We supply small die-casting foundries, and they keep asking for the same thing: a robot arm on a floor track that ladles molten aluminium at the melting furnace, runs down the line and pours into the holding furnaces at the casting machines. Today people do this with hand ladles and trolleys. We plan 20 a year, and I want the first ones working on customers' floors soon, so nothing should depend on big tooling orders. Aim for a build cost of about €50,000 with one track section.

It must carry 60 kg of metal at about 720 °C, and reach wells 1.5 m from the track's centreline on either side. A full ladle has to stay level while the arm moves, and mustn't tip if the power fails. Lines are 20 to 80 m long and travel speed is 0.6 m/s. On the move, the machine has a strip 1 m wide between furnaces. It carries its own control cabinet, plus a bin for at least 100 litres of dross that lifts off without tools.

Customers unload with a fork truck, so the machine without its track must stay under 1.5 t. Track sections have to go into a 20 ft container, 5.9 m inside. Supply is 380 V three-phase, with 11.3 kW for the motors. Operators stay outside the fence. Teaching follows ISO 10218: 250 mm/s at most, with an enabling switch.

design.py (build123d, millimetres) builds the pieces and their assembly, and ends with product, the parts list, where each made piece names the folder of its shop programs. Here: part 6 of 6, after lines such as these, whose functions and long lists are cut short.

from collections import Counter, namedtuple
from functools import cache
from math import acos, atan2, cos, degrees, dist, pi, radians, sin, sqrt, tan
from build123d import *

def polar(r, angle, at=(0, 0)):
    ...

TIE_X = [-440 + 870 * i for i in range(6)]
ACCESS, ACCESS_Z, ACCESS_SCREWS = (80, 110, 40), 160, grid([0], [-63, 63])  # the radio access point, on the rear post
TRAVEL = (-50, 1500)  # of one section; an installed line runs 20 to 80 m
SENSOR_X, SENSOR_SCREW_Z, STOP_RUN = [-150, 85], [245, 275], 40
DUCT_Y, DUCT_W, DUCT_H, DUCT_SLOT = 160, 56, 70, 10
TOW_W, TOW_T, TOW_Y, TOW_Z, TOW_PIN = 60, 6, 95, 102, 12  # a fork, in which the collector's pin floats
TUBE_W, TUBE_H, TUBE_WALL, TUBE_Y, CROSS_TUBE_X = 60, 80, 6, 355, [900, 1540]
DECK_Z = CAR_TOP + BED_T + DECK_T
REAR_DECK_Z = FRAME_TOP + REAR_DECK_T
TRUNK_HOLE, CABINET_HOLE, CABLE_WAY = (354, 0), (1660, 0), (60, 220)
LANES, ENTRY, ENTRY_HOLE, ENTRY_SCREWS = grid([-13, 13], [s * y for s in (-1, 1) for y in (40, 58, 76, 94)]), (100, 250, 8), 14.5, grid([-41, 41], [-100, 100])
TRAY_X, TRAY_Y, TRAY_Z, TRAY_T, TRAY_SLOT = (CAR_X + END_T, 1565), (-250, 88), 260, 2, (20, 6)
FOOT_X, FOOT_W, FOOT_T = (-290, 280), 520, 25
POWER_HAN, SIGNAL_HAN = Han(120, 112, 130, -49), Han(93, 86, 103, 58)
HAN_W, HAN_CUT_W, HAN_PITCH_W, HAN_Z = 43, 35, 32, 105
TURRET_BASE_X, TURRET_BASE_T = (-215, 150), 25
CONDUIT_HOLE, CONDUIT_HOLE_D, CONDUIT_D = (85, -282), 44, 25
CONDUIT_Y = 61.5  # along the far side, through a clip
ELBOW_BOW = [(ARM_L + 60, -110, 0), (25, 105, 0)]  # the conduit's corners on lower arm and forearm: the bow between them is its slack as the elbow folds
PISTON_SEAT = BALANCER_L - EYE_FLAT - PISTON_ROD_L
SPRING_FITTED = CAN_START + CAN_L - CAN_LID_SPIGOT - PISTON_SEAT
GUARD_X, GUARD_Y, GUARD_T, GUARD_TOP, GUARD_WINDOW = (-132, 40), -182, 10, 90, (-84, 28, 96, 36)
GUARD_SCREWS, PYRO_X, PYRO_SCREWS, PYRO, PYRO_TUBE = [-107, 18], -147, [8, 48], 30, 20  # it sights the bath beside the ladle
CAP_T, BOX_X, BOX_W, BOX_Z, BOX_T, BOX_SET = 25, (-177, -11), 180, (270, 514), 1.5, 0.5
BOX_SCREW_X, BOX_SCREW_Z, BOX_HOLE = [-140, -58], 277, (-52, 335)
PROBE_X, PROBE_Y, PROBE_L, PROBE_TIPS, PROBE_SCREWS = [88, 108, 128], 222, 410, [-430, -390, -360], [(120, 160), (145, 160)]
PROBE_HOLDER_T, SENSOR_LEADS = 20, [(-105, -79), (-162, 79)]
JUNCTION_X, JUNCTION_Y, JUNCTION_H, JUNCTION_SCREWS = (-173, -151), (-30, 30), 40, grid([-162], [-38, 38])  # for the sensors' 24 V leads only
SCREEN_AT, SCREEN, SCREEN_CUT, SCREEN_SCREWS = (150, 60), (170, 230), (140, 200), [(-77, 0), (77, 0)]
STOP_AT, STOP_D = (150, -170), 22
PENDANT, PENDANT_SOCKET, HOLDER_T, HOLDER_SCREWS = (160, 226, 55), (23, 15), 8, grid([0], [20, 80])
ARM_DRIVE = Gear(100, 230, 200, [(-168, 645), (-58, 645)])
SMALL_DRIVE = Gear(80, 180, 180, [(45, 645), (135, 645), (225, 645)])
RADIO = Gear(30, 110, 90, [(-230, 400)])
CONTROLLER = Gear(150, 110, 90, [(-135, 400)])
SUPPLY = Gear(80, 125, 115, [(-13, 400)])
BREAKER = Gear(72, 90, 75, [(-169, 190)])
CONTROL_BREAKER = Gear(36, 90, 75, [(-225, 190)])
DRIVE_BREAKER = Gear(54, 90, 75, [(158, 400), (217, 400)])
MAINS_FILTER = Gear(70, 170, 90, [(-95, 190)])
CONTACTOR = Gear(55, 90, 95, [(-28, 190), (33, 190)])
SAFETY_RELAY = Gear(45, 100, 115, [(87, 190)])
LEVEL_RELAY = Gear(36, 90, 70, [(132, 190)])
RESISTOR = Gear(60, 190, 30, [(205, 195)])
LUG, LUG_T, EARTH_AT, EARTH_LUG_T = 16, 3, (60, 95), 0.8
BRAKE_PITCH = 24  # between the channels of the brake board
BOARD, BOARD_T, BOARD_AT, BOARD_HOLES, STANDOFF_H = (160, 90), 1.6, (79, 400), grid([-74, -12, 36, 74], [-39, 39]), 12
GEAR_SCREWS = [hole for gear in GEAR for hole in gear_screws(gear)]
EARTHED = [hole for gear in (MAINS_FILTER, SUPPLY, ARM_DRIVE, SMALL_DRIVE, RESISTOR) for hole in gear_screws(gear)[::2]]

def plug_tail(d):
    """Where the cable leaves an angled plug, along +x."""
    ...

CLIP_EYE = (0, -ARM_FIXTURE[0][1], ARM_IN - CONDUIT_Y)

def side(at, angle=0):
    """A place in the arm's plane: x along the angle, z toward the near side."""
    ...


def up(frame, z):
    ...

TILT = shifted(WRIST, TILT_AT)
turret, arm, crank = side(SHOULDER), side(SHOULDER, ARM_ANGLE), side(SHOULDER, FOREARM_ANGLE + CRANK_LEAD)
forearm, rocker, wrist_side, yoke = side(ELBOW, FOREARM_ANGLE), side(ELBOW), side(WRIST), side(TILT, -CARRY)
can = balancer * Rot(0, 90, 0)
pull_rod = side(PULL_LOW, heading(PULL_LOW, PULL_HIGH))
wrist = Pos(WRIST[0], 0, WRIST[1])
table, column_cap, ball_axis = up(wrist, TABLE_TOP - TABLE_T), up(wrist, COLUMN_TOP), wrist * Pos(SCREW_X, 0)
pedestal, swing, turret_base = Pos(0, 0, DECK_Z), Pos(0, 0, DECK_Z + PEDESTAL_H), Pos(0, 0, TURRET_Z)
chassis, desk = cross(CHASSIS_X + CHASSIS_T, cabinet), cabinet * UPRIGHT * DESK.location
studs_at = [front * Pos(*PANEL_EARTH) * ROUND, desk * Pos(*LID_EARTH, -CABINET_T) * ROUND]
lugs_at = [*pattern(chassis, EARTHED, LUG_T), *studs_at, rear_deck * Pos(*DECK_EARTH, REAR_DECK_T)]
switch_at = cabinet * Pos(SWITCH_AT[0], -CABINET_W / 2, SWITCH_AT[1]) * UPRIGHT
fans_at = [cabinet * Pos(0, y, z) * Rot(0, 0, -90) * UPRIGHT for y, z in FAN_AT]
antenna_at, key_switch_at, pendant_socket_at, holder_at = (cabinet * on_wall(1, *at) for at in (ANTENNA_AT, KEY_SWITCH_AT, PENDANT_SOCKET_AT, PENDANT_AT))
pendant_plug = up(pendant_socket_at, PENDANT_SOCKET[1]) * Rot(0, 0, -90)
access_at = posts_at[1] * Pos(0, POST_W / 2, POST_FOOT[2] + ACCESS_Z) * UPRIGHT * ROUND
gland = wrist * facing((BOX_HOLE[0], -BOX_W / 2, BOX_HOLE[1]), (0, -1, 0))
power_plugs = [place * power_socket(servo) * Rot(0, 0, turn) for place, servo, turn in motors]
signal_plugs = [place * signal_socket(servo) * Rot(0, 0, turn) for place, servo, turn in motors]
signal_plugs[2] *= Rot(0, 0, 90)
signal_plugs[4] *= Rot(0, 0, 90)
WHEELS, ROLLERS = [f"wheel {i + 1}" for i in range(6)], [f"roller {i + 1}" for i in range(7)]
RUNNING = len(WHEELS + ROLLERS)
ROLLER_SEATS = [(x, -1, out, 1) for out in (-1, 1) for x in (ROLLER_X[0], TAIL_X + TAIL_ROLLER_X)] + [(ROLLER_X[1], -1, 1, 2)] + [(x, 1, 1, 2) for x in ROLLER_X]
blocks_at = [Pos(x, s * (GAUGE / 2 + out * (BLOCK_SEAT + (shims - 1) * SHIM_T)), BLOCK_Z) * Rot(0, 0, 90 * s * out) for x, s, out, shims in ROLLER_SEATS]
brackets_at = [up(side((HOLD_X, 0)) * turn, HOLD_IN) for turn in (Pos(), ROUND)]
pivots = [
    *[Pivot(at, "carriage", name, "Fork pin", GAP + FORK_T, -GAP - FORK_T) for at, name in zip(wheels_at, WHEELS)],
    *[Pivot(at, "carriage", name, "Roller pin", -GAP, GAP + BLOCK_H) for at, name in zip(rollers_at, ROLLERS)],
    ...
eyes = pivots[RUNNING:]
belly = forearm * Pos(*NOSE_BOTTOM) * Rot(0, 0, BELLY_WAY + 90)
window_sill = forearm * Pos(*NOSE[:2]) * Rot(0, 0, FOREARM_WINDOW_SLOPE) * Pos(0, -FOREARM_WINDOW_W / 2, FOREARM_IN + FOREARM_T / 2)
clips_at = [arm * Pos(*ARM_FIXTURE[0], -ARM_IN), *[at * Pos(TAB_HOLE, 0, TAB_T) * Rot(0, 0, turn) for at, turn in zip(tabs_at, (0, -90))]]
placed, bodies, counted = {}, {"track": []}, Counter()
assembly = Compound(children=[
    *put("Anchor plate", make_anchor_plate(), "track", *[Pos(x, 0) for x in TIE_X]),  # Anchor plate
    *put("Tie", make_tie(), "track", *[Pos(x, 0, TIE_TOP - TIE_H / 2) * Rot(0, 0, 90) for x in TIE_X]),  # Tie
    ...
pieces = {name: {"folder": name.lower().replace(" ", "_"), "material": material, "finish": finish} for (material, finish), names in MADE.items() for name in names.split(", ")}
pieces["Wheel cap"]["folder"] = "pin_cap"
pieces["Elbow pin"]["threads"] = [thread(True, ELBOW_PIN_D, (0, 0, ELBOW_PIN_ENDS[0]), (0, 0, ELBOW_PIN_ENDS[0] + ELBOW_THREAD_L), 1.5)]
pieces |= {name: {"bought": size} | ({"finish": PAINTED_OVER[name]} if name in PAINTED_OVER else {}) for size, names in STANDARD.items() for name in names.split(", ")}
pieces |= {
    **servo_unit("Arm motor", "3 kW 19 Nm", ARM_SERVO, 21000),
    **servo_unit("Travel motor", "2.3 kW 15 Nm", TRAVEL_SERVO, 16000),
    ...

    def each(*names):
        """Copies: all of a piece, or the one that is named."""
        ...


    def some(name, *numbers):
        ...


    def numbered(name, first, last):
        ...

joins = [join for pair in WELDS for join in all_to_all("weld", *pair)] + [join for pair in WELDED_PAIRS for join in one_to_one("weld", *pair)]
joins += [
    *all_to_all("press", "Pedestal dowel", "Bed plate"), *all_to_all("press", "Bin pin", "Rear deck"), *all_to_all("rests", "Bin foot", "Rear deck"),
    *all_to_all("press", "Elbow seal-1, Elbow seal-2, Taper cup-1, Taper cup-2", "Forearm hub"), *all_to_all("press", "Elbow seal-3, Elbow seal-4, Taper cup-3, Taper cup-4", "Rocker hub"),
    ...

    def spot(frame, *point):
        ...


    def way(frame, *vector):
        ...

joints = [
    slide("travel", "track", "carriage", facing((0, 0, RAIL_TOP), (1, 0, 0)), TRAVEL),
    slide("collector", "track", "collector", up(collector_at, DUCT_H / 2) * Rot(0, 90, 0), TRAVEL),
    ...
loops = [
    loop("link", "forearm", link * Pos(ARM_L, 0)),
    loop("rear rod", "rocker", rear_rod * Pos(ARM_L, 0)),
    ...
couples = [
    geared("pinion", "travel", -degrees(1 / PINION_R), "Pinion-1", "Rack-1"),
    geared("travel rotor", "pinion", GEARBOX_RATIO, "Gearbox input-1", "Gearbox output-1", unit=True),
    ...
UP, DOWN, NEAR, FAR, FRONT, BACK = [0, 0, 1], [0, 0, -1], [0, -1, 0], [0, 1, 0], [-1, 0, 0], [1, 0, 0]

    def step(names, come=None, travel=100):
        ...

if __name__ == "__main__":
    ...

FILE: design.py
    def axial(names, travel, sense=1):
        """Each copy goes in along its own axis; those from one side go in together."""
        sides = {}
        for copy in each(*names.split(", ")):
            sides.setdefault(tuple(way(placed[copy], 0, 0, sense)), []).append(copy)
        return [{"put": copies, "from": list(come), "travel": travel} for come, copies in sides.items()]

    def led_in(names, *path):
        return [step(names)[0] | {"path": list(path)}]

    def group(name, *steps):
        return [{"group": name, "steps": [s for part in steps for s in part]}]

    def eye(*numbers):
        """The pivots of these eyes."""
        return [RUNNING + n for n in numbers]

    def bearings(*numbers):
        """Bearing and circlip of these pivots."""
        return [s for n in numbers for s in axial(f"Pivot bearing outer-{n}, Pivot bearing inner-{n}", 40) + axial(f"Circlip-{n}", 15)]

    def spacer_pair(n):
        """The spacer on the side of the pin's head, and the other."""
        k = sum(p.pin != "Link pin" for p in pivots[:n])
        return some("Pivot spacer", 2 * k - 1, 2 * k)[::1 if pivots[n - 1].head > 0 else -1]

    def pin_of(n):
        return f"{pivots[n - 1].pin}-{sum(p.pin == pivots[n - 1].pin for p in pivots[:n])}"

    def spacers(*numbers):
        """Both spacers, held in their eye by a dummy pin that the real one drives out."""
        return axial(", ".join(copy for n in numbers for copy in spacer_pair(n)), 20)

    def threaded_on(numbers, between):
        """Onto pins that stand already: a spacer, what turns, and the other spacer."""
        first, second = (", ".join(copies) for copies in zip(*map(spacer_pair, numbers)))
        return axial(first, 52, -1) + between + axial(second, 15)

    def capped(*numbers):
        steps = []
        for n in numbers:
            cap, m = ("Wheel cap", n) if n <= RUNNING else ("Pin cap", n - RUNNING)
            steps += axial(f"{cap}-{m}", 12) + axial(f"{cap} screw-{m}", 28) if pivots[n - 1].cap else axial(pin_of(n).replace("-", " screw-"), 85)
        return steps

    def pinned(*numbers):
        return axial(", ".join(map(pin_of, numbers)), 135)

    def rod(tube, *ends):
        return step(tube) + [s for n in ends for s in step(f"Eye-{n}", way(eyes[n - 1].at, -1, 0, 0), 30)] + bearings(*eye(*ends))

    def bogie(name, inner, outer, out, *wheels):
        """Stacked on the bench; the caps draw the two plates tight."""
        return group(name, step(inner), pinned(*wheels), threaded_on(wheels, step(", ".join(f"@wheel {n}" for n in wheels), out, 70)), step(outer, out, 25), capped(*wheels))

    def earthed(n):
        return axial(f"Earth stud-{n}", 15, -1) + axial(f"Earth lug-{n + len(EARTHED)}", 15) + axial(f"Earth nut-{n}", 15)

    def roller_units(first, last):
        """Stacked on the bench, and screwed on from the side; they come off with the carriage on its rails."""
        steps = []
        for n in range(first, last + 1):
            pivot, out, before = len(WHEELS) + n, way(blocks_at[n - 1], 1, 0, 0), sum(seat[-1] for seat in ROLLER_SEATS[:n - 1])
            shims = [step(f"Roller shim-{before + i + 1}", UP, 90) for i in range(ROLLER_SEATS[n - 1][-1])]
            stack = step(pin_of(pivot)) + axial(spacer_pair(pivot)[0], 135, -1) + step(f"@roller {n}", UP, 130) + axial(spacer_pair(pivot)[1], 100)
            steps += group(f"roller unit {n}", stack, step(f"Roller block-{n}", UP, 85), capped(pivot), *shims) + step(f"@roller unit {n}", out, 130)
        return steps + axial(numbered("Roller screw", 4 * first - 3, 4 * last), 105)

    def follower_unit(n):
        """Screwed on from the side; then each collar is turned until its ring presses on the rail, and its nut is tightened."""
        studs, rings, nuts = (numbered(f"Follower {part}", 2 * n - 1, 2 * n) for part in ("stud", "ring", "nut"))
        return group(f"follower unit {n}", step(f"Follower bracket-{n}"), axial(f"{studs}, {rings}", 30, -1), axial(nuts, 15)) + step(f"@follower unit {n}", way(brackets_at[n - 1]), 80)

    def motor(name, n):
        return ", ".join(f"{name}{part}-{n}" for part in ("", " rotor", " brake", " encoder"))

    order = [
        *step("Anchor plate-1"), *step("Tie-1", UP), *step("Track beam-1", NEAR), *step("Track beam-2", FAR), *step(numbered("Tie", 2, 6), UP, 200), *step(numbered("Anchor plate", 2, 6), BACK, 250),
        *step("Rail web", UP), *axial("Jack screw", 45), *step("Rack ledge, Conductor hood", UP, 150), *axial("Fishplate", 15), *axial("Fishplate screw", 25),
        *step("Rail head", UP), *axial("Rail screw", 50), *step("Switch flag", UP), *axial("Flag screw", 45), *step("Rack-1", UP), *step("Rack-2", UP), *axial("Rack screw", 65),
        *step("Conductor rail, Collector", NEAR, 100), *axial("Conductor screw", 15),
        *[s for n in (1, 2) for s in group(f"post {n}", step(f"Post foot-{n}"), step(f"Stop post-{n}", UP), step(f"Post cap-{n}", UP))], *step("@post 1, @post 2", UP), *axial("Post screw", 95), *axial("Access point", 20), *axial("Access point screw", 12),
        *[s for n, name in enumerate(WHEELS + ROLLERS) for s in group(name, step(each("Wheel", "Side roller")[n]), bearings(n + 1))],
        *bogie("near bogie", "Wheel plate-1", "Wheel plate-2", NEAR, 2, 4), *bogie("far bogie", "Wheel plate-3", "Wheel plate-4", FAR, 1, 3),
        *bogie("near tail", "Tail wheel plate-1", "Tail wheel plate-2", NEAR, 6), *bogie("far tail", "Tail wheel plate-3", "Tail wheel plate-4", FAR, 5),
        *group(
            "carriage", step("Cross plate-1"), step("Side tube", BACK), step("Cross tube", UP), step("Cross plate-2", BACK), step("Tow arm", DOWN), step("Cable tray", DOWN), axial("Frame grommet", 25, -1),
            step("@near bogie, @far bogie", FRONT), step("Front plate", FRONT), step("@near tail, @far tail", BACK), step("Cross plate-3", BACK), roller_units(1, 2),
            axial("Travel switch", 20), axial("Travel switch screw", 45), step("Bed plate", UP), axial("Bed screw", 45),
            axial(numbered("Frame screw", 1, 8), 45), led_in(numbered("Frame screw", 9, 16), [45, 0, 0], [0, 0, -220]), led_in(numbered("Frame screw", 17, 24), [-45, 0, 0], [0, 0, -220]),
            axial(numbered("Frame screw", 25, 32), 45), led_in(numbered("Frame screw", 33, 34), [45, 0, 0], [0, 0, 80]), axial("Buffer", 20),
        ),
        *led_in("@carriage", [0, 14, 0], [0, 0, 300]), *roller_units(3, len(ROLLERS)),
        *follower_unit(1), *follower_unit(2), *axial("Bracket screw", 45),
        *step("Robot deck", UP), *axial("Deck screw", 55), *axial("Deck grommet", 35), *step("Rear deck", UP), *axial(each("Earth lug")[-1], 10), *axial("Deck earth screw", 12), *axial("Rear deck screw", 20), *axial("Pedestal dowel, Bin pin", 50),
        *group("travel gearing", step("Travel gearbox, Gearbox input, Gearbox output"), step("Pinion", DOWN, 45), axial(f"Wheel cap-{RUNNING + 1}", 12), axial(f"Wheel cap screw-{RUNNING + 1}", 28)),
        *step("@travel gearing", UP, 295), *axial("Gearbox screw", 50), *step(motor("Travel motor", 1), UP, 70), *axial("Travel motor screw", 40),
        *step("Pedestal", UP), *axial("Pedestal screw", 60), *step("Stop block", UP, 20), *axial("Stop block screw", 50), *axial("Plug plate", 30), *axial("Plug plate screw", 35),
        *axial("Cable entry-2", 15), *axial(numbered("Entry screw", 5, 8), 15), *axial("Harness socket, Signal socket", 20), *axial("Socket screw", 15), *axial("Harness plug, Signal plug", 20),
        *step("Swing reducer case, Swing reducer carrier, Swing centre gear", UP, 40), *axial("Swing case screw", 55),
        *group("turret", step("Turret base"), step("Near cheek", NEAR), step("Gusset", UP), step("Balancer lug", FAR, 40), step("Far cheek", FAR), step("Apron", FRONT), step("Turret bar", NEAR, 360), axial("Cheek grommet", 30), axial("Grease nipple-3, Grease plug-3", 12), axial("Swing stop", 25), step("Reducer dowel-4", DOWN, 15)),
        *step("@turret", UP, 30), *axial("Turret screw", 55),
        *group("swing motor", step(motor("Swing motor", 1)), step("Swing input gear", DOWN, 40), axial("Swing gear screw", 25)),
        *step("@swing motor", UP, 80), *axial("Swing motor screw", 35), *led_in("Power plug-4, Small plug-4", [-15, 0, 0], [0, 0, 500]), *axial(pin_of(*eye(6)), 90),
        *group("crank", step("Crank core"), step("Crank plate-1", NEAR, 40), step("Crank plate-2", FAR, 40)),
        *group(
            "lower arm", step("Arm side"), step("Arm hub", FAR, 30), step("Arm bulkhead", NEAR), step("Clip tab-1", way(arm, 1, 0, 0), 30), step("Arm front", NEAR), step("Arm back", NEAR), step("Near arm side", NEAR), step("Arm ring, Elbow boss", NEAR, 30),
            step("Conduit clip-1", way(arm, 0, -1, 0), 150), step("Conduit clip-2", way(arm, 0, 1, 0), 150), axial("Clip screw, Tab screw-1", 25),
            step("@crank", way(crank, 1, 0, 0), 260), group("crank hub", step("Crank hub"), step("Hub bearing outer, Hub bearing inner", FAR, 70), step("Reducer dowel-3", FAR, 15)), step("@crank hub", NEAR, 80),
        ),
        *step("@lower arm", way(side((0, 0), 150), 1, 0, 0), 560),
        *axial("Reducer dowel-1, Reducer dowel-2", 70), *axial("Arm reducer case, Arm reducer carrier", 70), *axial("Crank screw", 190), *axial("Arm screw", 120), *axial("Reducer O-ring", 15),
        *[s for n in (1, 2) for s in group(f"adapter {n}", step(f"Motor adapter-{n}"), axial(f"Input seal-{n}", 45), axial(f"Grease nipple-{n}, Grease plug-{n}", 10))],
        *step("@adapter 1", NEAR, 30), *step("@adapter 2", FAR, 30), *axial("Adapter screw", 60),
        *[s for n in (1, 2) for s in group(f"arm motor {n}", step(motor("Arm motor", n)), axial(f"Arm input gear-{n}", 60, -1), axial(f"Input gear screw-{n}", 55))],
        *step("@arm motor 1", NEAR, 115), *step("@arm motor 2", FAR, 115), *axial("Arm motor screw", 45),
        *group(
            "forearm", step("Forearm side-2"), step("Forearm hub", NEAR), step("Tail lug-2, Nose boss-1", NEAR, 130), step("Forearm roof, Forearm belly", NEAR), step("Clip tab-2", NEAR), step("Tail lug-1", NEAR, 60),
            step("Forearm side-1", NEAR, 40), step("Nose boss-2", FRONT),
            led_in("Conduit clip-3", way(belly, 0, 12, 0), [0, -90, 0]), axial("Tab screw-2", 20), led_in("Edge guard", way(window_sill, 0, 15, 0), [0, -30, 0]),
            axial("Grease nipple-4", 10), axial("Taper cup-2, Taper cone-2", 40), step("Forearm distance sleeve", NEAR, 115), axial("Taper cup-1, Taper cone-1", 40), axial("Elbow seal-1, Elbow seal-2", 15, -1), axial("Elbow spacer-1", 20),
        ),
        *step("@forearm", way(arm, 1, 0, 0), 160), *axial("Elbow sleeve", 40), *axial("Elbow pin", 310),
        *group("rocker", step("Rocker hub"), step("Rocker plate", FAR, 40), axial("Grease nipple-5", 10), axial("Taper cup-4, Taper cone-4", 40), step("Rocker distance sleeve", NEAR, 60), axial("Taper cup-3, Taper cone-3", 40), axial("Elbow seal-3, Elbow seal-4", 15, -1)),
        *step("@rocker", FAR, 115), *axial("Elbow spacer-2", 40), *axial("Elbow nut", 20),
        *group("link", rod("Link tube", 1, 2)), *step("@link", way(crank, 1, 0, 0), 120), *pinned(*eye(1, 2)), *axial("Link sleeve", 40), *capped(*eye(1, 2)),
        *group("rear rod", rod("Rear rod tube", 3, 4)), *pinned(*eye(3, 4)), *threaded_on(eye(3, 4), led_in("@rear rod", [0, -46, 0], [100, 0, 65])), *capped(*eye(3, 4)),
        *group(
            "piston", step("Balancer rod"), step("Eye-7", way(can), 30), bearings(*eye(7)), group("balancer lid", step("Balancer lid"), axial("Balancer bush", 35)),
            step("@balancer lid", way(can, 0, 0, -1), 400), axial("Balancer spring", 330, -1), axial("Balancer piston", 60, -1), axial("Piston nut", 30),
        ),
        *group("balancer", step("Balancer floor"), step("Eye-6", way(can, 0, 0, -1), 30), axial("Balancer can", 20), bearings(*eye(6)), step("@piston", way(can), 360), axial("Balancer screw", 20), axial("Balancer plug", 12)),
        *threaded_on(eye(6, 7), step("@balancer", NEAR, 70)), *capped(*eye(6, 7)),
        *group(
            "pull rod", step("Fork block"), axial("Fork cheek", 20), axial("Fork bush", 15), group("stem", step("Pull rod"), axial("Rod end nut", 35, -1), step("Rod end", way(pull_rod, -1, 0, 0), 30)),
            step("@stem", way(pull_rod, -1, 0, 0), 30),
        ),
        *group("slider", step("Slider"), axial("Guide bush", 55), step("Ball screw, Ball nut", UP, 290), axial("Ball nut screw", 25), axial("Grease nipple-6", 10), step("@pull rod", BACK, 60), axial("Fork pivot", 30)),
        *group("tilt motor", step(motor("Tilt motor", 1)), step("Tilt pinion", DOWN, 35), axial("Pinion cap", 10), axial("Pinion screw", 25)),
        *group("drive box", step("Near box wall"), step("Far box wall", UP, 250), step("Box lid", UP, 20), axial("Conduit gland", 15), axial("Gland nut", 10)),
        *group(
            "wrist", step("Wrist plate"), step("Near column, Far column", UP), step("Column face", FRONT), axial("Eye-9, Floating eye, Rod boss", 50), step("Leg", DOWN, 20),
            axial("Trunnion bush", 20), axial("Wrist bearing outer-1, Wrist bearing inner-1", 40), axial(each("Circlip")[-1], 15), spacers(*eye(9)),
            step("@slider", UP, 500), step("Column cap", UP, 75), axial("Column screw", 40), axial("Guide bar", 335, -1), axial("Guide screw", 35),
            axial("Top bearing outer, Top bearing inner", 60), axial("Top bearing screw", 40), axial("Tilt key", 8), axial("Tilt wheel", 35), axial("Ball screw locknut", 15), axial("Stool dowel, Stool diamond pin", 15),
            step("Motor stool", UP, 55), step("@tilt motor", UP, 50), axial("Tilt motor screw, Short motor screw", 95), axial("Small plug-5, Tilt plug", 15), axial("Junction block", 20), axial("Junction screw", 15),
            step("@drive box", UP, 250), axial("Box screw", 12), step("Shield spacer", DOWN, 10), step("Heat shield", DOWN, 250), axial("Shield screw", 20),
            step("Probe holder", UP, 20), axial("Holder screw", 35), step("Probe", UP, 420), axial("Probe nut-1, Probe nut-3, Probe nut-5", 140), axial("Probe nut-2, Probe nut-4, Probe nut-6", 410),
        ),
        *step("@wrist", way(forearm, -1, 0, 0), 300), *pinned(*eye(9)), *capped(*eye(9)),
        *group("floating pin", step(pin_of(*eye(10))), threaded_on(eye(10), axial("Wrist bearing outer-2, Wrist bearing inner-2", 50, -1))), *step("@floating pin", NEAR, 70), *capped(*eye(10)),
        *step("Guard", UP, 20), *axial("Guard screw", 30), *step("Pyrometer, Sight tube", UP, 150), *axial("Pyrometer screw", 45),
        *group("front rod", rod("Front rod tube", 5, 8), spacers(*eye(5, 8))), *step("@front rod", way(side((0, 0), 150), 1, 0, 0), 150), *pinned(*eye(5, 8)), *capped(*eye(5, 8)),
        *group("yoke", step("Yoke beam"), step("Yoke side-1", NEAR), step("Yoke side-2", FAR), step("Plain lever, Tapped lever", way(yoke, 1, 0, 0), 30)),
        *step("@yoke", DOWN), *step("Trunnion shim", way(yoke, 1, 0, 0), 50), *axial("Trunnion", 42), *axial("Clevis screw", 55), *axial("Jam nut", 10), *step("Ladle", DOWN), *step("Ladle shim", way(yoke, 0, -1, 0), 40), *axial("Ladle screw, Front ladle screw", 35),
        *axial(numbered("Power plug", 1, 3) + ", " + numbered("Small plug", 1, 3), 15),
        *group("lid", step("Cabinet lid"), step("Lid hinge", UP, 50), axial(numbered("Hinge screw", 1, 4), 10), axial("Touch panel, Stop button", 50), axial("Panel screw-1, Panel screw-2", 10), axial("Stop button nut", 50), earthed(2)),
        *group("front", step("Front panel"), axial(numbered("Clinch nut", 8, 12), 5), earthed(1)),
        *group(
            "cabinet", step("Cabinet shell"), axial(numbered("Clinch nut", 1, 7), 5), axial("Filter stud", 25, -1), step("Cabinet floor", DOWN, 60), step("Chassis", UP, 1050), step("Plinth rail", DOWN, 20), axial("Floor screw", 20), axial("Floor nut", 12),
            axial("Cable entry-1", 15), axial(numbered("Entry screw", 1, 4), 15), axial("Outlet filter", 25), step("Filter hood-1", FAR, 12), step("Filter hood-2", NEAR, 12), axial("Filter nut", 12),
            axial("Antenna, Mode switch, Pendant socket, Pendant holder", 50), axial("Ring nut", 50), axial("Pendant plug", 15),
            axial("Filter fan", 55), axial("Main switch, Switch handle", 65), led_in(numbered("Panel screw", 3, 4), [0, 40, 0], [150, 0, 0]), axial(numbered("Panel screw", 5, 10), 10), led_in("Teach pendant", [0, 0, 105], [0, 80, 0]),
            axial("Arm drive, Small drive, Controller, Radio, Control supply, Breaker, Control breaker, Drive breaker, Mains filter, Contactor, Safety relay, Level relay, Braking resistor, Earth bar, Standoff", 20),
            axial(numbered("Earth lug", 1, len(EARTHED)), 10), axial("Gear screw, Earth screw", 15), axial("Brake board", 20), axial("Board screw", 10), step("@lid", UP, 80), led_in(numbered("Hinge screw", 5, 8), [12, 0, 0], [0, 0, -110], [400, 0, 0]),
            led_in("@front", [0, 0, -45], [40, 0, 0]), axial("Front screw", 10), step("Door hinge", BACK, 60), axial("Door hinge screw", 15),
        ),
        *step("@cabinet", UP, 30), *axial("Plinth screw", 15),
        *group("bin", step("Bin floor"), step("Bin wall-1", [-1, -1, 0]), step("Bin wall-2", [1, 1, 0]), step("Bin foot", DOWN)), *step("@bin", UP, 40),
    ]

    # ------------------------------------------------------------ cables

    def on(body, frame, *points):
        return [(body, (frame * Pos(*point)).position) for point in points]

    def rounded(route, radius):
        """From corner to corner, each corner rounded: the body, place and direction where each bend begins and ends."""
        points = [point for _, point in route]
        legs = [b - a for a, b in zip(points, points[1:])]
        bends = [radius * tan(radians(a.get_angle(b)) / 2) for a, b in zip(legs, legs[1:])]
        wanted = [0, *bends, 0]
        fits = [min(1, (leg.length - 1) / max(a + b, 1)) for leg, a, b in zip(legs, wanted, wanted[1:])]
        through = [(route[0][0], points[0], legs[0].normalized())]
        for (body, corner), come, go, bend, *room in zip(route[1:], legs, legs[1:], bends, fits, fits[1:]):
            through += [(body, corner + leg.normalized() * sense * bend * min(room), leg.normalized()) for leg, sense in ((come, -1), (go, 1))]
        return through + [(route[-1][0], points[-1], legs[-1].normalized())]

    def drawn(d, through, finish="black rubber"):
        return {"d": d, "finish": finish, "through": [[body, [round(v, 1) for v in at], [round(v, 3) for v in along]] for body, at, along in through]}

    def cable(d, route, finish="black rubber"):
        return drawn(d, rounded(route, 4 * d), finish)

    def beside(through, aside):
        """The way of one lead in a conduit or bundle that starts upright."""
        aside, before, shifted_way = Vector(aside), through[0][2], []
        for body, at, along in through:
            aside -= (before + along) * (aside.dot(along) / (1 + before.dot(along)))
            shifted_way.append((body, at + aside, along))
            before = along
        return shifted_way

    def laid(*points):
        return on("carriage", Pos(), *points)

    def to_plug(plug, d, body, straight):
        x, _, z = plug_tail(d)
        return on(body, plug, (x + straight, 0, z), (x, 0, z))

    def terminal(unit, n, end, aside=0):
        """On the chassis: the upper (1) or lower (-1) row of terminals."""
        y, z = unit.places[n]
        return (y + aside, z + end * (unit.h / 2 - 7), unit.depth - 12)

    def on_board(x, y):
        return (BOARD_AT[0] - y, BOARD_AT[1] + x, STANDOFF_H + BOARD_T + 7)

    def to_lug(lug):
        return on("carriage", lug, (0, -15, 45), (0, -15, 5))

    def jumper(d, a, b, stand, finish="grey rubber"):
        return cable(d, on("carriage", chassis, a, (*a[:2], stand), (*b[:2], stand), b), finish)

    def out_of_cabinet(start, lane):
        """From a terminal that faces down, through the floor, to its lane under the deck."""
        (y, z, depth), (row, across_deck) = start, lane
        x = CABINET_HOLE[0] + LANES[-1][0] * row
        return on("carriage", chassis, start, (y, z - 70, depth)) + laid((x, across_deck, DECK_Z + 160), (x, across_deck, LANE_Z[row]))

    def under(unit, n, depth, aside=0):
        y, z = unit.places[n]
        return (y + aside, z - unit.h / 2, depth)

    def trunk(d, start, lane, han):
        """Along the tray, and up through the entry plate on the deck to its plug."""
        (row, y), foot = lane, DECK_Z + HAN_Z - han.h / 2
        x = TRUNK_HOLE[0] - LANES[-1][0] * row
        rise = [(x, y, foot)] if abs(y - han.y) < 10 else [(x, y, REAR_DECK_Z + 15), (x, (y + han.y) / 2, foot)]
        return cable(d, out_of_cabinet(start, lane) + laid((x, y, LANE_Z[row]), *rise))

    def to_travel(start, lane, y, z):
        """Along the tray, and up to the height z of its way through the frame's grommet."""
        return out_of_cabinet(start, lane) + laid((1560, lane[1], z - 16), (1250, y, z - 16), (450, y, z - 16), (360, y, z))

    def from_collector(x, z, lane):
        return on("collector", Pos(CROSS_TUBE_X[1] + x, DUCT_Y, TOW_Z + z), (0, -25, 0), (0, -115, 0)) + laid((CROSS_TUBE_X[1] + x, min(lane, TOW_Y - 20), 225 + z), (CABINET_HOLE[0] + 13, lane, 225 + z))

    def up_the_hollow(socket_y, place):
        """From its socket, once loosely round the pedestal's floor and up the swing axis: a metre of free length takes the twist."""
        *_, (_, end, _) = down = beside(rounded(on("turret", turret_base, (0, 0, CONDUIT_FOOT)) + on("carriage", pedestal, *SWING_LOOP), 70), place)
        return [("carriage", Vector(FOOT_X[1] + 1, socket_y, end.Z), Vector(-1, 0, 0))] + [(body, at, -along) for body, at, along in reversed(down)]

    def through_robot(d, socket_y, conduit, aside, straight, onward):
        """Up the hollow, along its conduit, and on to its plug."""
        inside = beside(conduit, aside)
        body, end, along = inside[-1]
        return drawn(d, up_the_hollow(socket_y, tuple(inside[0][1])[:2]) + inside[1:-1] + rounded([(body, end), (body, end + along * straight), *onward], 3.5 * d))

    def to_swing_motor(d, socket_y, place, onward):
        return drawn(d, up_the_hollow(socket_y, place)[:-1] + rounded(on("turret", turret_base, (*place, CONDUIT_FOOT)) + onward, 4 * d))

    def through_clip(body, clip, come, go):
        return on(body, clip, (come, *CLIP_EYE[1:]), (go, *CLIP_EYE[1:]))

    def conduit_way(place, route):
        return rounded(on("turret", turret_base, (*place, CONDUIT_FOOT)) + route, 4.5 * CONDUIT_D)

    LANE_Z, CONDUIT_FOOT = {1: TRAY_Z + 6, -1: TRAY_Z + 18}, TURRET_BASE_T + 5  # the two rows of cables lie on each other
    SWING_LOOP = [(0, 0, 95), *[(*polar(r, -45 * i), z) for i, (r, z) in enumerate([(70, 50), (115, 40), (135, 38), (145, 38), (150, 38), (150, 40), (150, 48), (140, 70)])], (125, 0, 105), (185, 0, 105)]
    SHOULDER_WAY = [(-6, 20, 745), (-12, 92, 800), (-135, 88, 787)]  # round the swing motor; the conduit begins in the cheek's grommet
    SHOULDER_LOOPS = [[(-139, 252, 785), (-185, 275, 650), (-60, 312, 605), (25, 338, 695), (-25, 341, 800)], [(-139, 262, 785), (-40, 330, 735), (-15, 341, 835)]]
    shoulder_ways = [conduit_way((-6, 20 * s), on("turret", Pos(), *[(x, s * y, z) for x, y, z in SHOULDER_WAY + loop])) for s, loop in zip((-1, 1), SHOULDER_LOOPS)]
    wrist_conduit = conduit_way((20, 0), on("turret", Pos(), (20, 0, 790), (0, CONDUIT_Y, 950)) + on("turret", turret, (0, -10, -CONDUIT_Y))
                                + on("lower arm", arm, (110, 0, -CONDUIT_Y), (210, 0, -CONDUIT_Y)) + through_clip("lower arm", clips_at[1], -95, 80) + on("lower arm", arm, ELBOW_BOW[0])
                                + on("forearm", forearm, ELBOW_BOW[1]) + through_clip("forearm", clips_at[2], 70, -70) + on("forearm", forearm, (-450, 58, 62), (-560, 0, 105))
                                + on("wrist", wrist, (135, -180, 45), (10, -222, 62), (-45, -220, 170), (BOX_HOLE[0], -215, BOX_HOLE[1])) + on("wrist", gland, (0, 0, 0)))
    DRIVES = [(ARM_DRIVE, 0), (ARM_DRIVE, 1), (SMALL_DRIVE, 0), (SMALL_DRIVE, 1), (SMALL_DRIVE, 2)]  # elbow, shoulder, swing, tilt, travel
    POWER_Y, SIGNAL_Y = POWER_HAN.y, SIGNAL_HAN.y
    junction = up(column_cap, CAP_T)

    # Supply: 380 V three-phase and earth, 32 A, from the conductor rail through main switch, breaker, filter and two contactors in series (6 mm2) to two 16 A breakers,
    # one for the arm drives (11 A) and one for the small drives (10 A). The five DC links are joined, so that all brake into the one resistor. Each drive has its own earth lead.
    # Control: 24 V 10 A from the control supply, behind its 4 A breaker, for controller, radio, touch panel, teach pendant, safety relay, level relay, sensors, fans and the brake board (5 x 1 A).
    # Elbow and shoulder motors (30 A peak): arm drives 1 and 2, 4 x 2.5 mm2. Swing and travel motors (20 A peak): small drives 1 and 3, 4 x 1.5 mm2. Tilt motor (limited to 6 A): small drive 2, 4 x 0.75 mm2.
    # Each encoder has a screened lead to its own drive; each brake has a channel of the brake board, and a pair in its motor's cable.
    # The safety relay reads the stop button, the two travel switches and, over the rail's control poles, the cell's stop buttons and gate switches.
    # It is a safety controller: its lead to the motion controller joins it to the drives' bus, which brings it each axis's position from the safety-rated encoders.
    # With the mode switch at teach it lets the axes run at 250 mm/s at most, and only while the pendant's enabling switch is held; the pendant's stop button always counts.
    # It tells the controller and the safe stop input of each drive: the drives stop, then both contactors drop and the brakes lose their 24 V.
    # Start, reset, program, mould ready and pour done pass by radio between the controller and the cell. The access point has the cell's network and 24 V from the rail's end feed.
    # The pyrometer goes to an input of the controller, the three probes to the level relay. The conduits have a bore of 20: 12 + 6 in each shoulder's, 9 + 3 x 6 in the wrist's.
    cables = [
        cable(14, from_collector(42, 0, -76) + laid((CABINET_HOLE[0] + 13, -76, 560)) + on("carriage", switch_at, (20, -200, -42), (0, -100, -42), (0, -18.5, -42))),
        cable(10, on("carriage", switch_at, (0, -18.5, -18), (0, -100, -18)) + on("carriage", chassis, (*terminal(BREAKER, 0, 1)[:2], 200), terminal(BREAKER, 0, 1)), "grey rubber"),
        jumper(10, terminal(BREAKER, 0, -1), terminal(MAINS_FILTER, 0, -1), 130),
        jumper(10, terminal(MAINS_FILTER, 0, 1), terminal(CONTACTOR, 0, 1), 130),
        jumper(10, terminal(CONTACTOR, 0, -1, -10), terminal(CONTACTOR, 1, -1, 10), 130),
        *[jumper(10, terminal(CONTACTOR, 1, 1, 20 * n - 10), terminal(DRIVE_BREAKER, n, -1), 135 + 15 * n) for n in (0, 1)],
        *[jumper(9, terminal(DRIVE_BREAKER, n, 1), terminal(*drive, 1, 25), 255) for n, drive in enumerate((DRIVES[1], DRIVES[4]))],
        *[jumper(9, terminal(*DRIVES[n], 1, 25), terminal(*DRIVES[n + 1], 1, 10), 230) for n in (0, 2, 3)],
        *[jumper(7, terminal(*a, 1, -10), terminal(*b, 1, -22), 218, "red rubber") for a, b in zip(DRIVES, DRIVES[1:])],
        jumper(10, terminal(BREAKER, 0, -1, -20), terminal(CONTROL_BREAKER, 0, -1), 110),
        jumper(6, terminal(CONTROL_BREAKER, 0, 1), terminal(SUPPLY, 0, -1), 150),
        jumper(8, terminal(ARM_DRIVE, 1, -1, 30), terminal(RESISTOR, 0, 1), 230),
        cable(6, on("carriage", switch_at, (10, -18.5, -54), (10, -100, -54)) + on("carriage", chassis, (EARTH_AT[0] - 40, EARTH_AT[1] + 200, 200), (EARTH_AT[0] - 40, EARTH_AT[1], 200), (EARTH_AT[0] - 40, EARTH_AT[1], 8)), "green rubber"),
        *[jumper(5, (EARTH_AT[0] + way_y, EARTH_AT[1], 8), (y, z - 15, LUG_T + 5), 140 + 6 * n, "green rubber") for n, ((y, z), way_y) in enumerate(zip(EARTHED, (-70, -60, -50, -20, 20, 50, 60, 70)))],
        cable(5, on("carriage", chassis, (EARTH_AT[0] - 32, EARTH_AT[1], 8), (EARTH_AT[0] - 32, EARTH_AT[1], 255)) + to_lug(studs_at[0]), "green rubber"),
        cable(5, on("carriage", chassis, (EARTH_AT[0] + 32, EARTH_AT[1], 8), (EARTH_AT[0] + 32, EARTH_AT[1], 272), (-230, 860, 272)) + to_lug(studs_at[1]), "green rubber"),
        cable(6, on("carriage", chassis, (EARTH_AT[0] + 40, EARTH_AT[1], 8), (EARTH_AT[0] + 40, EARTH_AT[1], 150)) + laid((CABINET_HOLE[0] - 13, 94, 535), (CABINET_HOLE[0] - 13, 94, 420)) + on("carriage", lugs_at[-1], (0, -15, 30), (0, -15, 5)), "green rubber"),
        *[jumper(5, terminal(SUPPLY, 0, 1, y), end, 145, "blue rubber") for y, end in ((-25, terminal(CONTROLLER, 0, 1, 50)), (0, terminal(SAFETY_RELAY, 0, 1)), (12, terminal(LEVEL_RELAY, 0, 1)))],
        jumper(5, terminal(SAFETY_RELAY, 0, 1, 6), on_board(-52, 40), 160, "blue rubber"),
        jumper(6, terminal(CONTROLLER, 0, 1, 20), on_board(10, 40), 175, "blue rubber"),
        *[jumper(4, terminal(SAFETY_RELAY, 0, -1), terminal(CONTACTOR, n, -1, 18 - 36 * n), 150, "blue rubber") for n in (0, 1)],
        jumper(4, terminal(LEVEL_RELAY, 0, 1, -8), terminal(CONTROLLER, 0, -1, 50), 175, "blue rubber"),
        jumper(4, terminal(SAFETY_RELAY, 0, 1, -14), terminal(CONTROLLER, 0, -1, 25), 185, "yellow rubber"),
        *[jumper(4, terminal(SAFETY_RELAY, 0, 1, 14), terminal(*drive, -1, 15), 238, "yellow rubber") for drive in DRIVES],
        jumper(5, terminal(CONTROLLER, 0, 1, -40), terminal(ARM_DRIVE, 0, -1, -30), 215, "purple rubber"),
        *[jumper(5, terminal(*a, -1, 30), terminal(*b, -1, -30), 215, "purple rubber") for a, b in zip(DRIVES, DRIVES[1:])],
        *[jumper(4, on_board(BRAKE_PITCH * (n - 2), -40), terminal(*drive, -1), 225, "blue rubber") for n, drive in enumerate(DRIVES)],
        cable(6, on("carriage", desk * Pos(*SCREEN_AT), (40, 0, -36), (40, 0, -90)) + on("carriage", chassis, (-100, 800, 270), (*terminal(CONTROLLER, 0, 1)[:2], 270), terminal(CONTROLLER, 0, 1)), "grey rubber"),
        cable(5, on("carriage", desk * Pos(*STOP_AT), (0, 0, -45), (0, 0, -90)) + on("carriage", chassis, (70, 800, 280), (*terminal(SAFETY_RELAY, 0, 1)[:2], 280), terminal(SAFETY_RELAY, 0, 1, -6)), "yellow rubber"),
        *[cable(4, on("carriage", fan, (38, -38, -50), (38, -38, -305)) + on("carriage", chassis, (*terminal(SUPPLY, 0, 1, 25)[:2], 262), terminal(SUPPLY, 0, 1, 25)), "blue rubber") for fan in fans_at],
        # radio, mode switch and pendant
        jumper(4, terminal(SUPPLY, 0, 1, -12), terminal(RADIO, 0, 1, 6), 160, "blue rubber"),
        jumper(5, terminal(RADIO, 0, -1), terminal(CONTROLLER, 0, -1, -55), 120, "purple rubber"),

        cable(5, on("carriage", antenna_at, (0, 0, -18), (0, 0, -50)) + on("carriage", chassis, (200, 820, 290), (-236, 820, 290), (-236, terminal(RADIO, 0, 1)[1], 290), terminal(RADIO, 0, 1, -6))),
        cable(4, on("carriage", key_switch_at, (0, 0, -45), (0, 0, -90)) + on("carriage", chassis, (180, 780, 286), (*terminal(SAFETY_RELAY, 0, -1, 14)[:2], 286), terminal(SAFETY_RELAY, 0, -1, 14)), "yellow rubber"),
        cable(5, on("carriage", pendant_socket_at, (0, -5, -25), (0, -5, -60)) + on("carriage", chassis, (*terminal(SAFETY_RELAY, 0, -1, -14)[:2], 260), terminal(SAFETY_RELAY, 0, -1, -14)), "yellow rubber"),
        cable(6, on("carriage", pendant_socket_at, (0, 5, -25), (0, 5, -60)) + on("carriage", chassis, (*terminal(CONTROLLER, 0, 1, -20)[:2], 250), terminal(CONTROLLER, 0, 1, -20)), "purple rubber"),
        cable(9, on("carriage", up(holder_at, HOLDER_T + PENDANT[2] / 2), (0, -30, 0), (0, -350, 0)) + to_plug(pendant_plug, PENDANT_SOCKET[0], "carriage", 260)),
        cable(7, on("track", access_at, (0, -ACCESS[1] / 2, ACCESS[2] / 2), (0, -ACCESS[1] / 2 - 45, ACCESS[2] / 2)) + on("track", Pos(), (TIE_X[-1], DUCT_Y - DUCT_W / 2 - 10, access_at.position.Z - ACCESS[1] / 2 - 45)), "purple rubber"),
        # from the cabinet to the robot's plugs
        *[trunk((12, 12, 11, 9)[n], under(*DRIVES[n], 155), ((-1, 1)[n // 2], -58 + 18 * (n % 2)), POWER_HAN) for n in range(4)],
        *[trunk(6, under(*DRIVES[n], 130), ((-1, 1)[n // 2], 40 + 18 * (n % 2)), SIGNAL_HAN) for n in range(4)],
        trunk(6, under(CONTROLLER, 0, 70, -68), (1, 76), SIGNAL_HAN),
        trunk(6, under(LEVEL_RELAY, 0, 40), (-1, 76), SIGNAL_HAN),
        # to the travel drive, over the inner roller
        cable(11, to_travel(under(*DRIVES[4], 155), (-1, -76), -222, 282) + laid((200, -222, 282), (40, -222, 322), (-130, -222, 322), (-230, -222, 282), (-380, -222, 282), (-382, -258, 390)) + to_plug(power_plugs[2], 28, "carriage", 40)),
        cable(6, to_travel(under(*DRIVES[4], 130), (-1, -94), -208, 295) + laid((200, -208, 295), (40, -208, 326), (-130, -208, 326), (-230, -208, 295), (-360, -208, 295), (-364, -252, 380), (-335, -262, 480)) + to_plug(signal_plugs[2], 18, "carriage", 40)),
        *[cable(5, to_travel(under(SAFETY_RELAY, 0, 70 + 8 * n), (1, -94), -198, 283 + 6 * n) + laid((200, -198, 283 + 6 * n), (x, 150, 325), (x, 240, 325), (x, 240, SENSOR_SCREW_Z[1] + 15))) for n, x in enumerate(SENSOR_X)],
        cable(7, out_of_cabinet(under(SAFETY_RELAY, 0, 100), (1, 94))[:-1] + from_collector(-42, 0, 94)[::-1], "yellow rubber"),
        # through the swing axis
        *[drawn(CONDUIT_D, route[2 * len(SHOULDER_WAY):]) for route in shoulder_ways],
        *[through_robot(12, POWER_Y + 12 * n - 12, shoulder_ways[n], (3.5, 0), 40, to_plug(power_plugs[n], 28, "turret", 60)) for n in (0, 1)],
        *[through_robot(6, SIGNAL_Y + 7 * n - 14, shoulder_ways[n], (-6.5, 0), 40, to_plug(signal_plugs[n], 18, "turret", 75)) for n in (0, 1)],
        to_swing_motor(11, POWER_Y + 12, (-24, 0), on("turret", Pos(), (-24, 0, 853), (-24, -92, 853), (-150, -88, 848)) + to_plug(power_plugs[3], 28, "turret", 52)),
        to_swing_motor(6, SIGNAL_Y, (-5, 0), on("turret", Pos(), (-5, 0, 888), (-5, -82, 888)) + to_plug(signal_plugs[3], 18, "turret", 58)),
        drawn(CONDUIT_D, wrist_conduit, "#33352a rubber"),
        through_robot(9, POWER_Y, wrist_conduit, polar(5.4, 180), 31, to_plug(power_plugs[4], 23, "wrist", 15)),
        through_robot(6, SIGNAL_Y + 7, wrist_conduit, polar(6.9, 0), 26, on("wrist", wrist, (-21, -58, 410)) + to_plug(signal_plugs[4], 18, "wrist", 20)),
        *[through_robot(6, SIGNAL_Y + y, wrist_conduit, polar(6.9, angle), 24, on("wrist", junction, (-162, -64, z), (-162, JUNCTION_Y[0], z))) for y, angle, z in ((14, 58, 34), (-7, -58, 26))],
        # on the wrist
        cable(6, on("wrist", wrist, (PYRO_X, GUARD_Y, 82), (PYRO_X, GUARD_Y, 120), (*SENSOR_LEADS[0], 225)) + on("wrist", junction, (*SENSOR_LEADS[0], 18), (-156, -60, 18), (-156, JUNCTION_Y[0], 18)), "light grey rubber"),
        *[cable(3, on("wrist", wrist, (x, PROBE_Y, z + PROBE_L), (x, PROBE_Y, 68), (x, 80, 68), (SENSOR_LEADS[1][0] + k, SENSOR_LEADS[1][1], 68))
                + on("wrist", junction, (SENSOR_LEADS[1][0] + k, SENSOR_LEADS[1][1], 28), (SENSOR_LEADS[1][0] + k, JUNCTION_Y[1], 28)), "white rubber") for x, z, k in zip(PROBE_X, PROBE_TIPS, (-3, 0, 3))],
    ]

    product = {
        "name": "Rail-mounted ladling robot for molten aluminium",
        "yearly": 20,
        "pieces": pieces,
        "bodies": bodies,
        "joins": joins,
        "joints": joints,
        "loops": loops,
        "couples": couples,
        "stops": [{"joint": "travel", "at": end, "between": [f"Buffer-{n + 1}", f"Stop post-{n + 1}"]} for n, end in enumerate(TRAVEL)],
        "springs": [{"copy": "Balancer spring-1", "from": ["piston", spot(can, 0, 0, PISTON_SEAT)], "to": ["can", spot(can, 0, 0, PISTON_SEAT + SPRING_FITTED)]}],
        "drives": [  # shoulder and elbow: the motors give 2,200 N m rated and 5,500 at peak, and the ratings are the reducer's limits
            # With 60 kg at full reach the shoulder holds 970 N m and its balancer 630; the elbow holds 1,340 N m
            {"joint": "travel", "by": ["Travel motor-1", "Travel motor rotor-1"], "rated": 3400, "peak": 6000, "speed": 600, "brake": True},
            {"joint": "swing", "by": ["Swing motor-1", "Swing motor rotor-1"], "rated": 970, "peak": 1500, "speed": 45, "brake": True},
            {"joint": "shoulder", "by": ["Arm motor-2", "Arm motor rotor-2"], "rated": 1570, "peak": 3900, "speed": 40, "brake": True},
            {"joint": "elbow", "by": ["Arm motor-1", "Arm motor rotor-1"], "rated": 1570, "peak": 3900, "speed": 40, "brake": True},
            # Through 69 : 33 the screw pulls 9.2 kN rated. That is 420 N m at the scoop, where the full ladle asks 225, and 315 at the weakest, tipped right out; the drive limits the peak
            {"joint": "tilt", "by": ["Tilt motor-1", "Tilt motor rotor-1"], "rated": 315, "peak": 470, "speed": 40, "brake": True},
        ],
        "tools": [{"on": "Ladle-1", "at": [TILT[0] - 70, 0, TILT[1] - 330], "payload_kg": 60}],
        "cables": cables,
        "order": order,
        "show": [
            {"move": {"shoulder": 22, "elbow": -4, "tilt": -33}, "seconds": 1.2},
            {"move": {"shoulder": 24, "tilt": 0}, "seconds": 0.8},
            {"move": {"shoulder": -5, "elbow": -28}, "seconds": 1},
            {"move": {"travel": 1200, "swing": 90}, "seconds": 1.6},
            {"move": {"shoulder": 15, "elbow": -18, "tilt": 95}, "seconds": 1.4},
            {"move": {"travel": 0, "swing": 0, "shoulder": 0, "elbow": 0, "tilt": 0}, "seconds": 1.6},
        ],
        "stands": False,
        "mounted": each("Anchor plate"),
        "spec": {"grams": 1800000, "volts": 380, "watts": 11300},  # the mass is an estimate: robot, carriage, bin and cabinet 1,265 kg, track 535 kg
    }
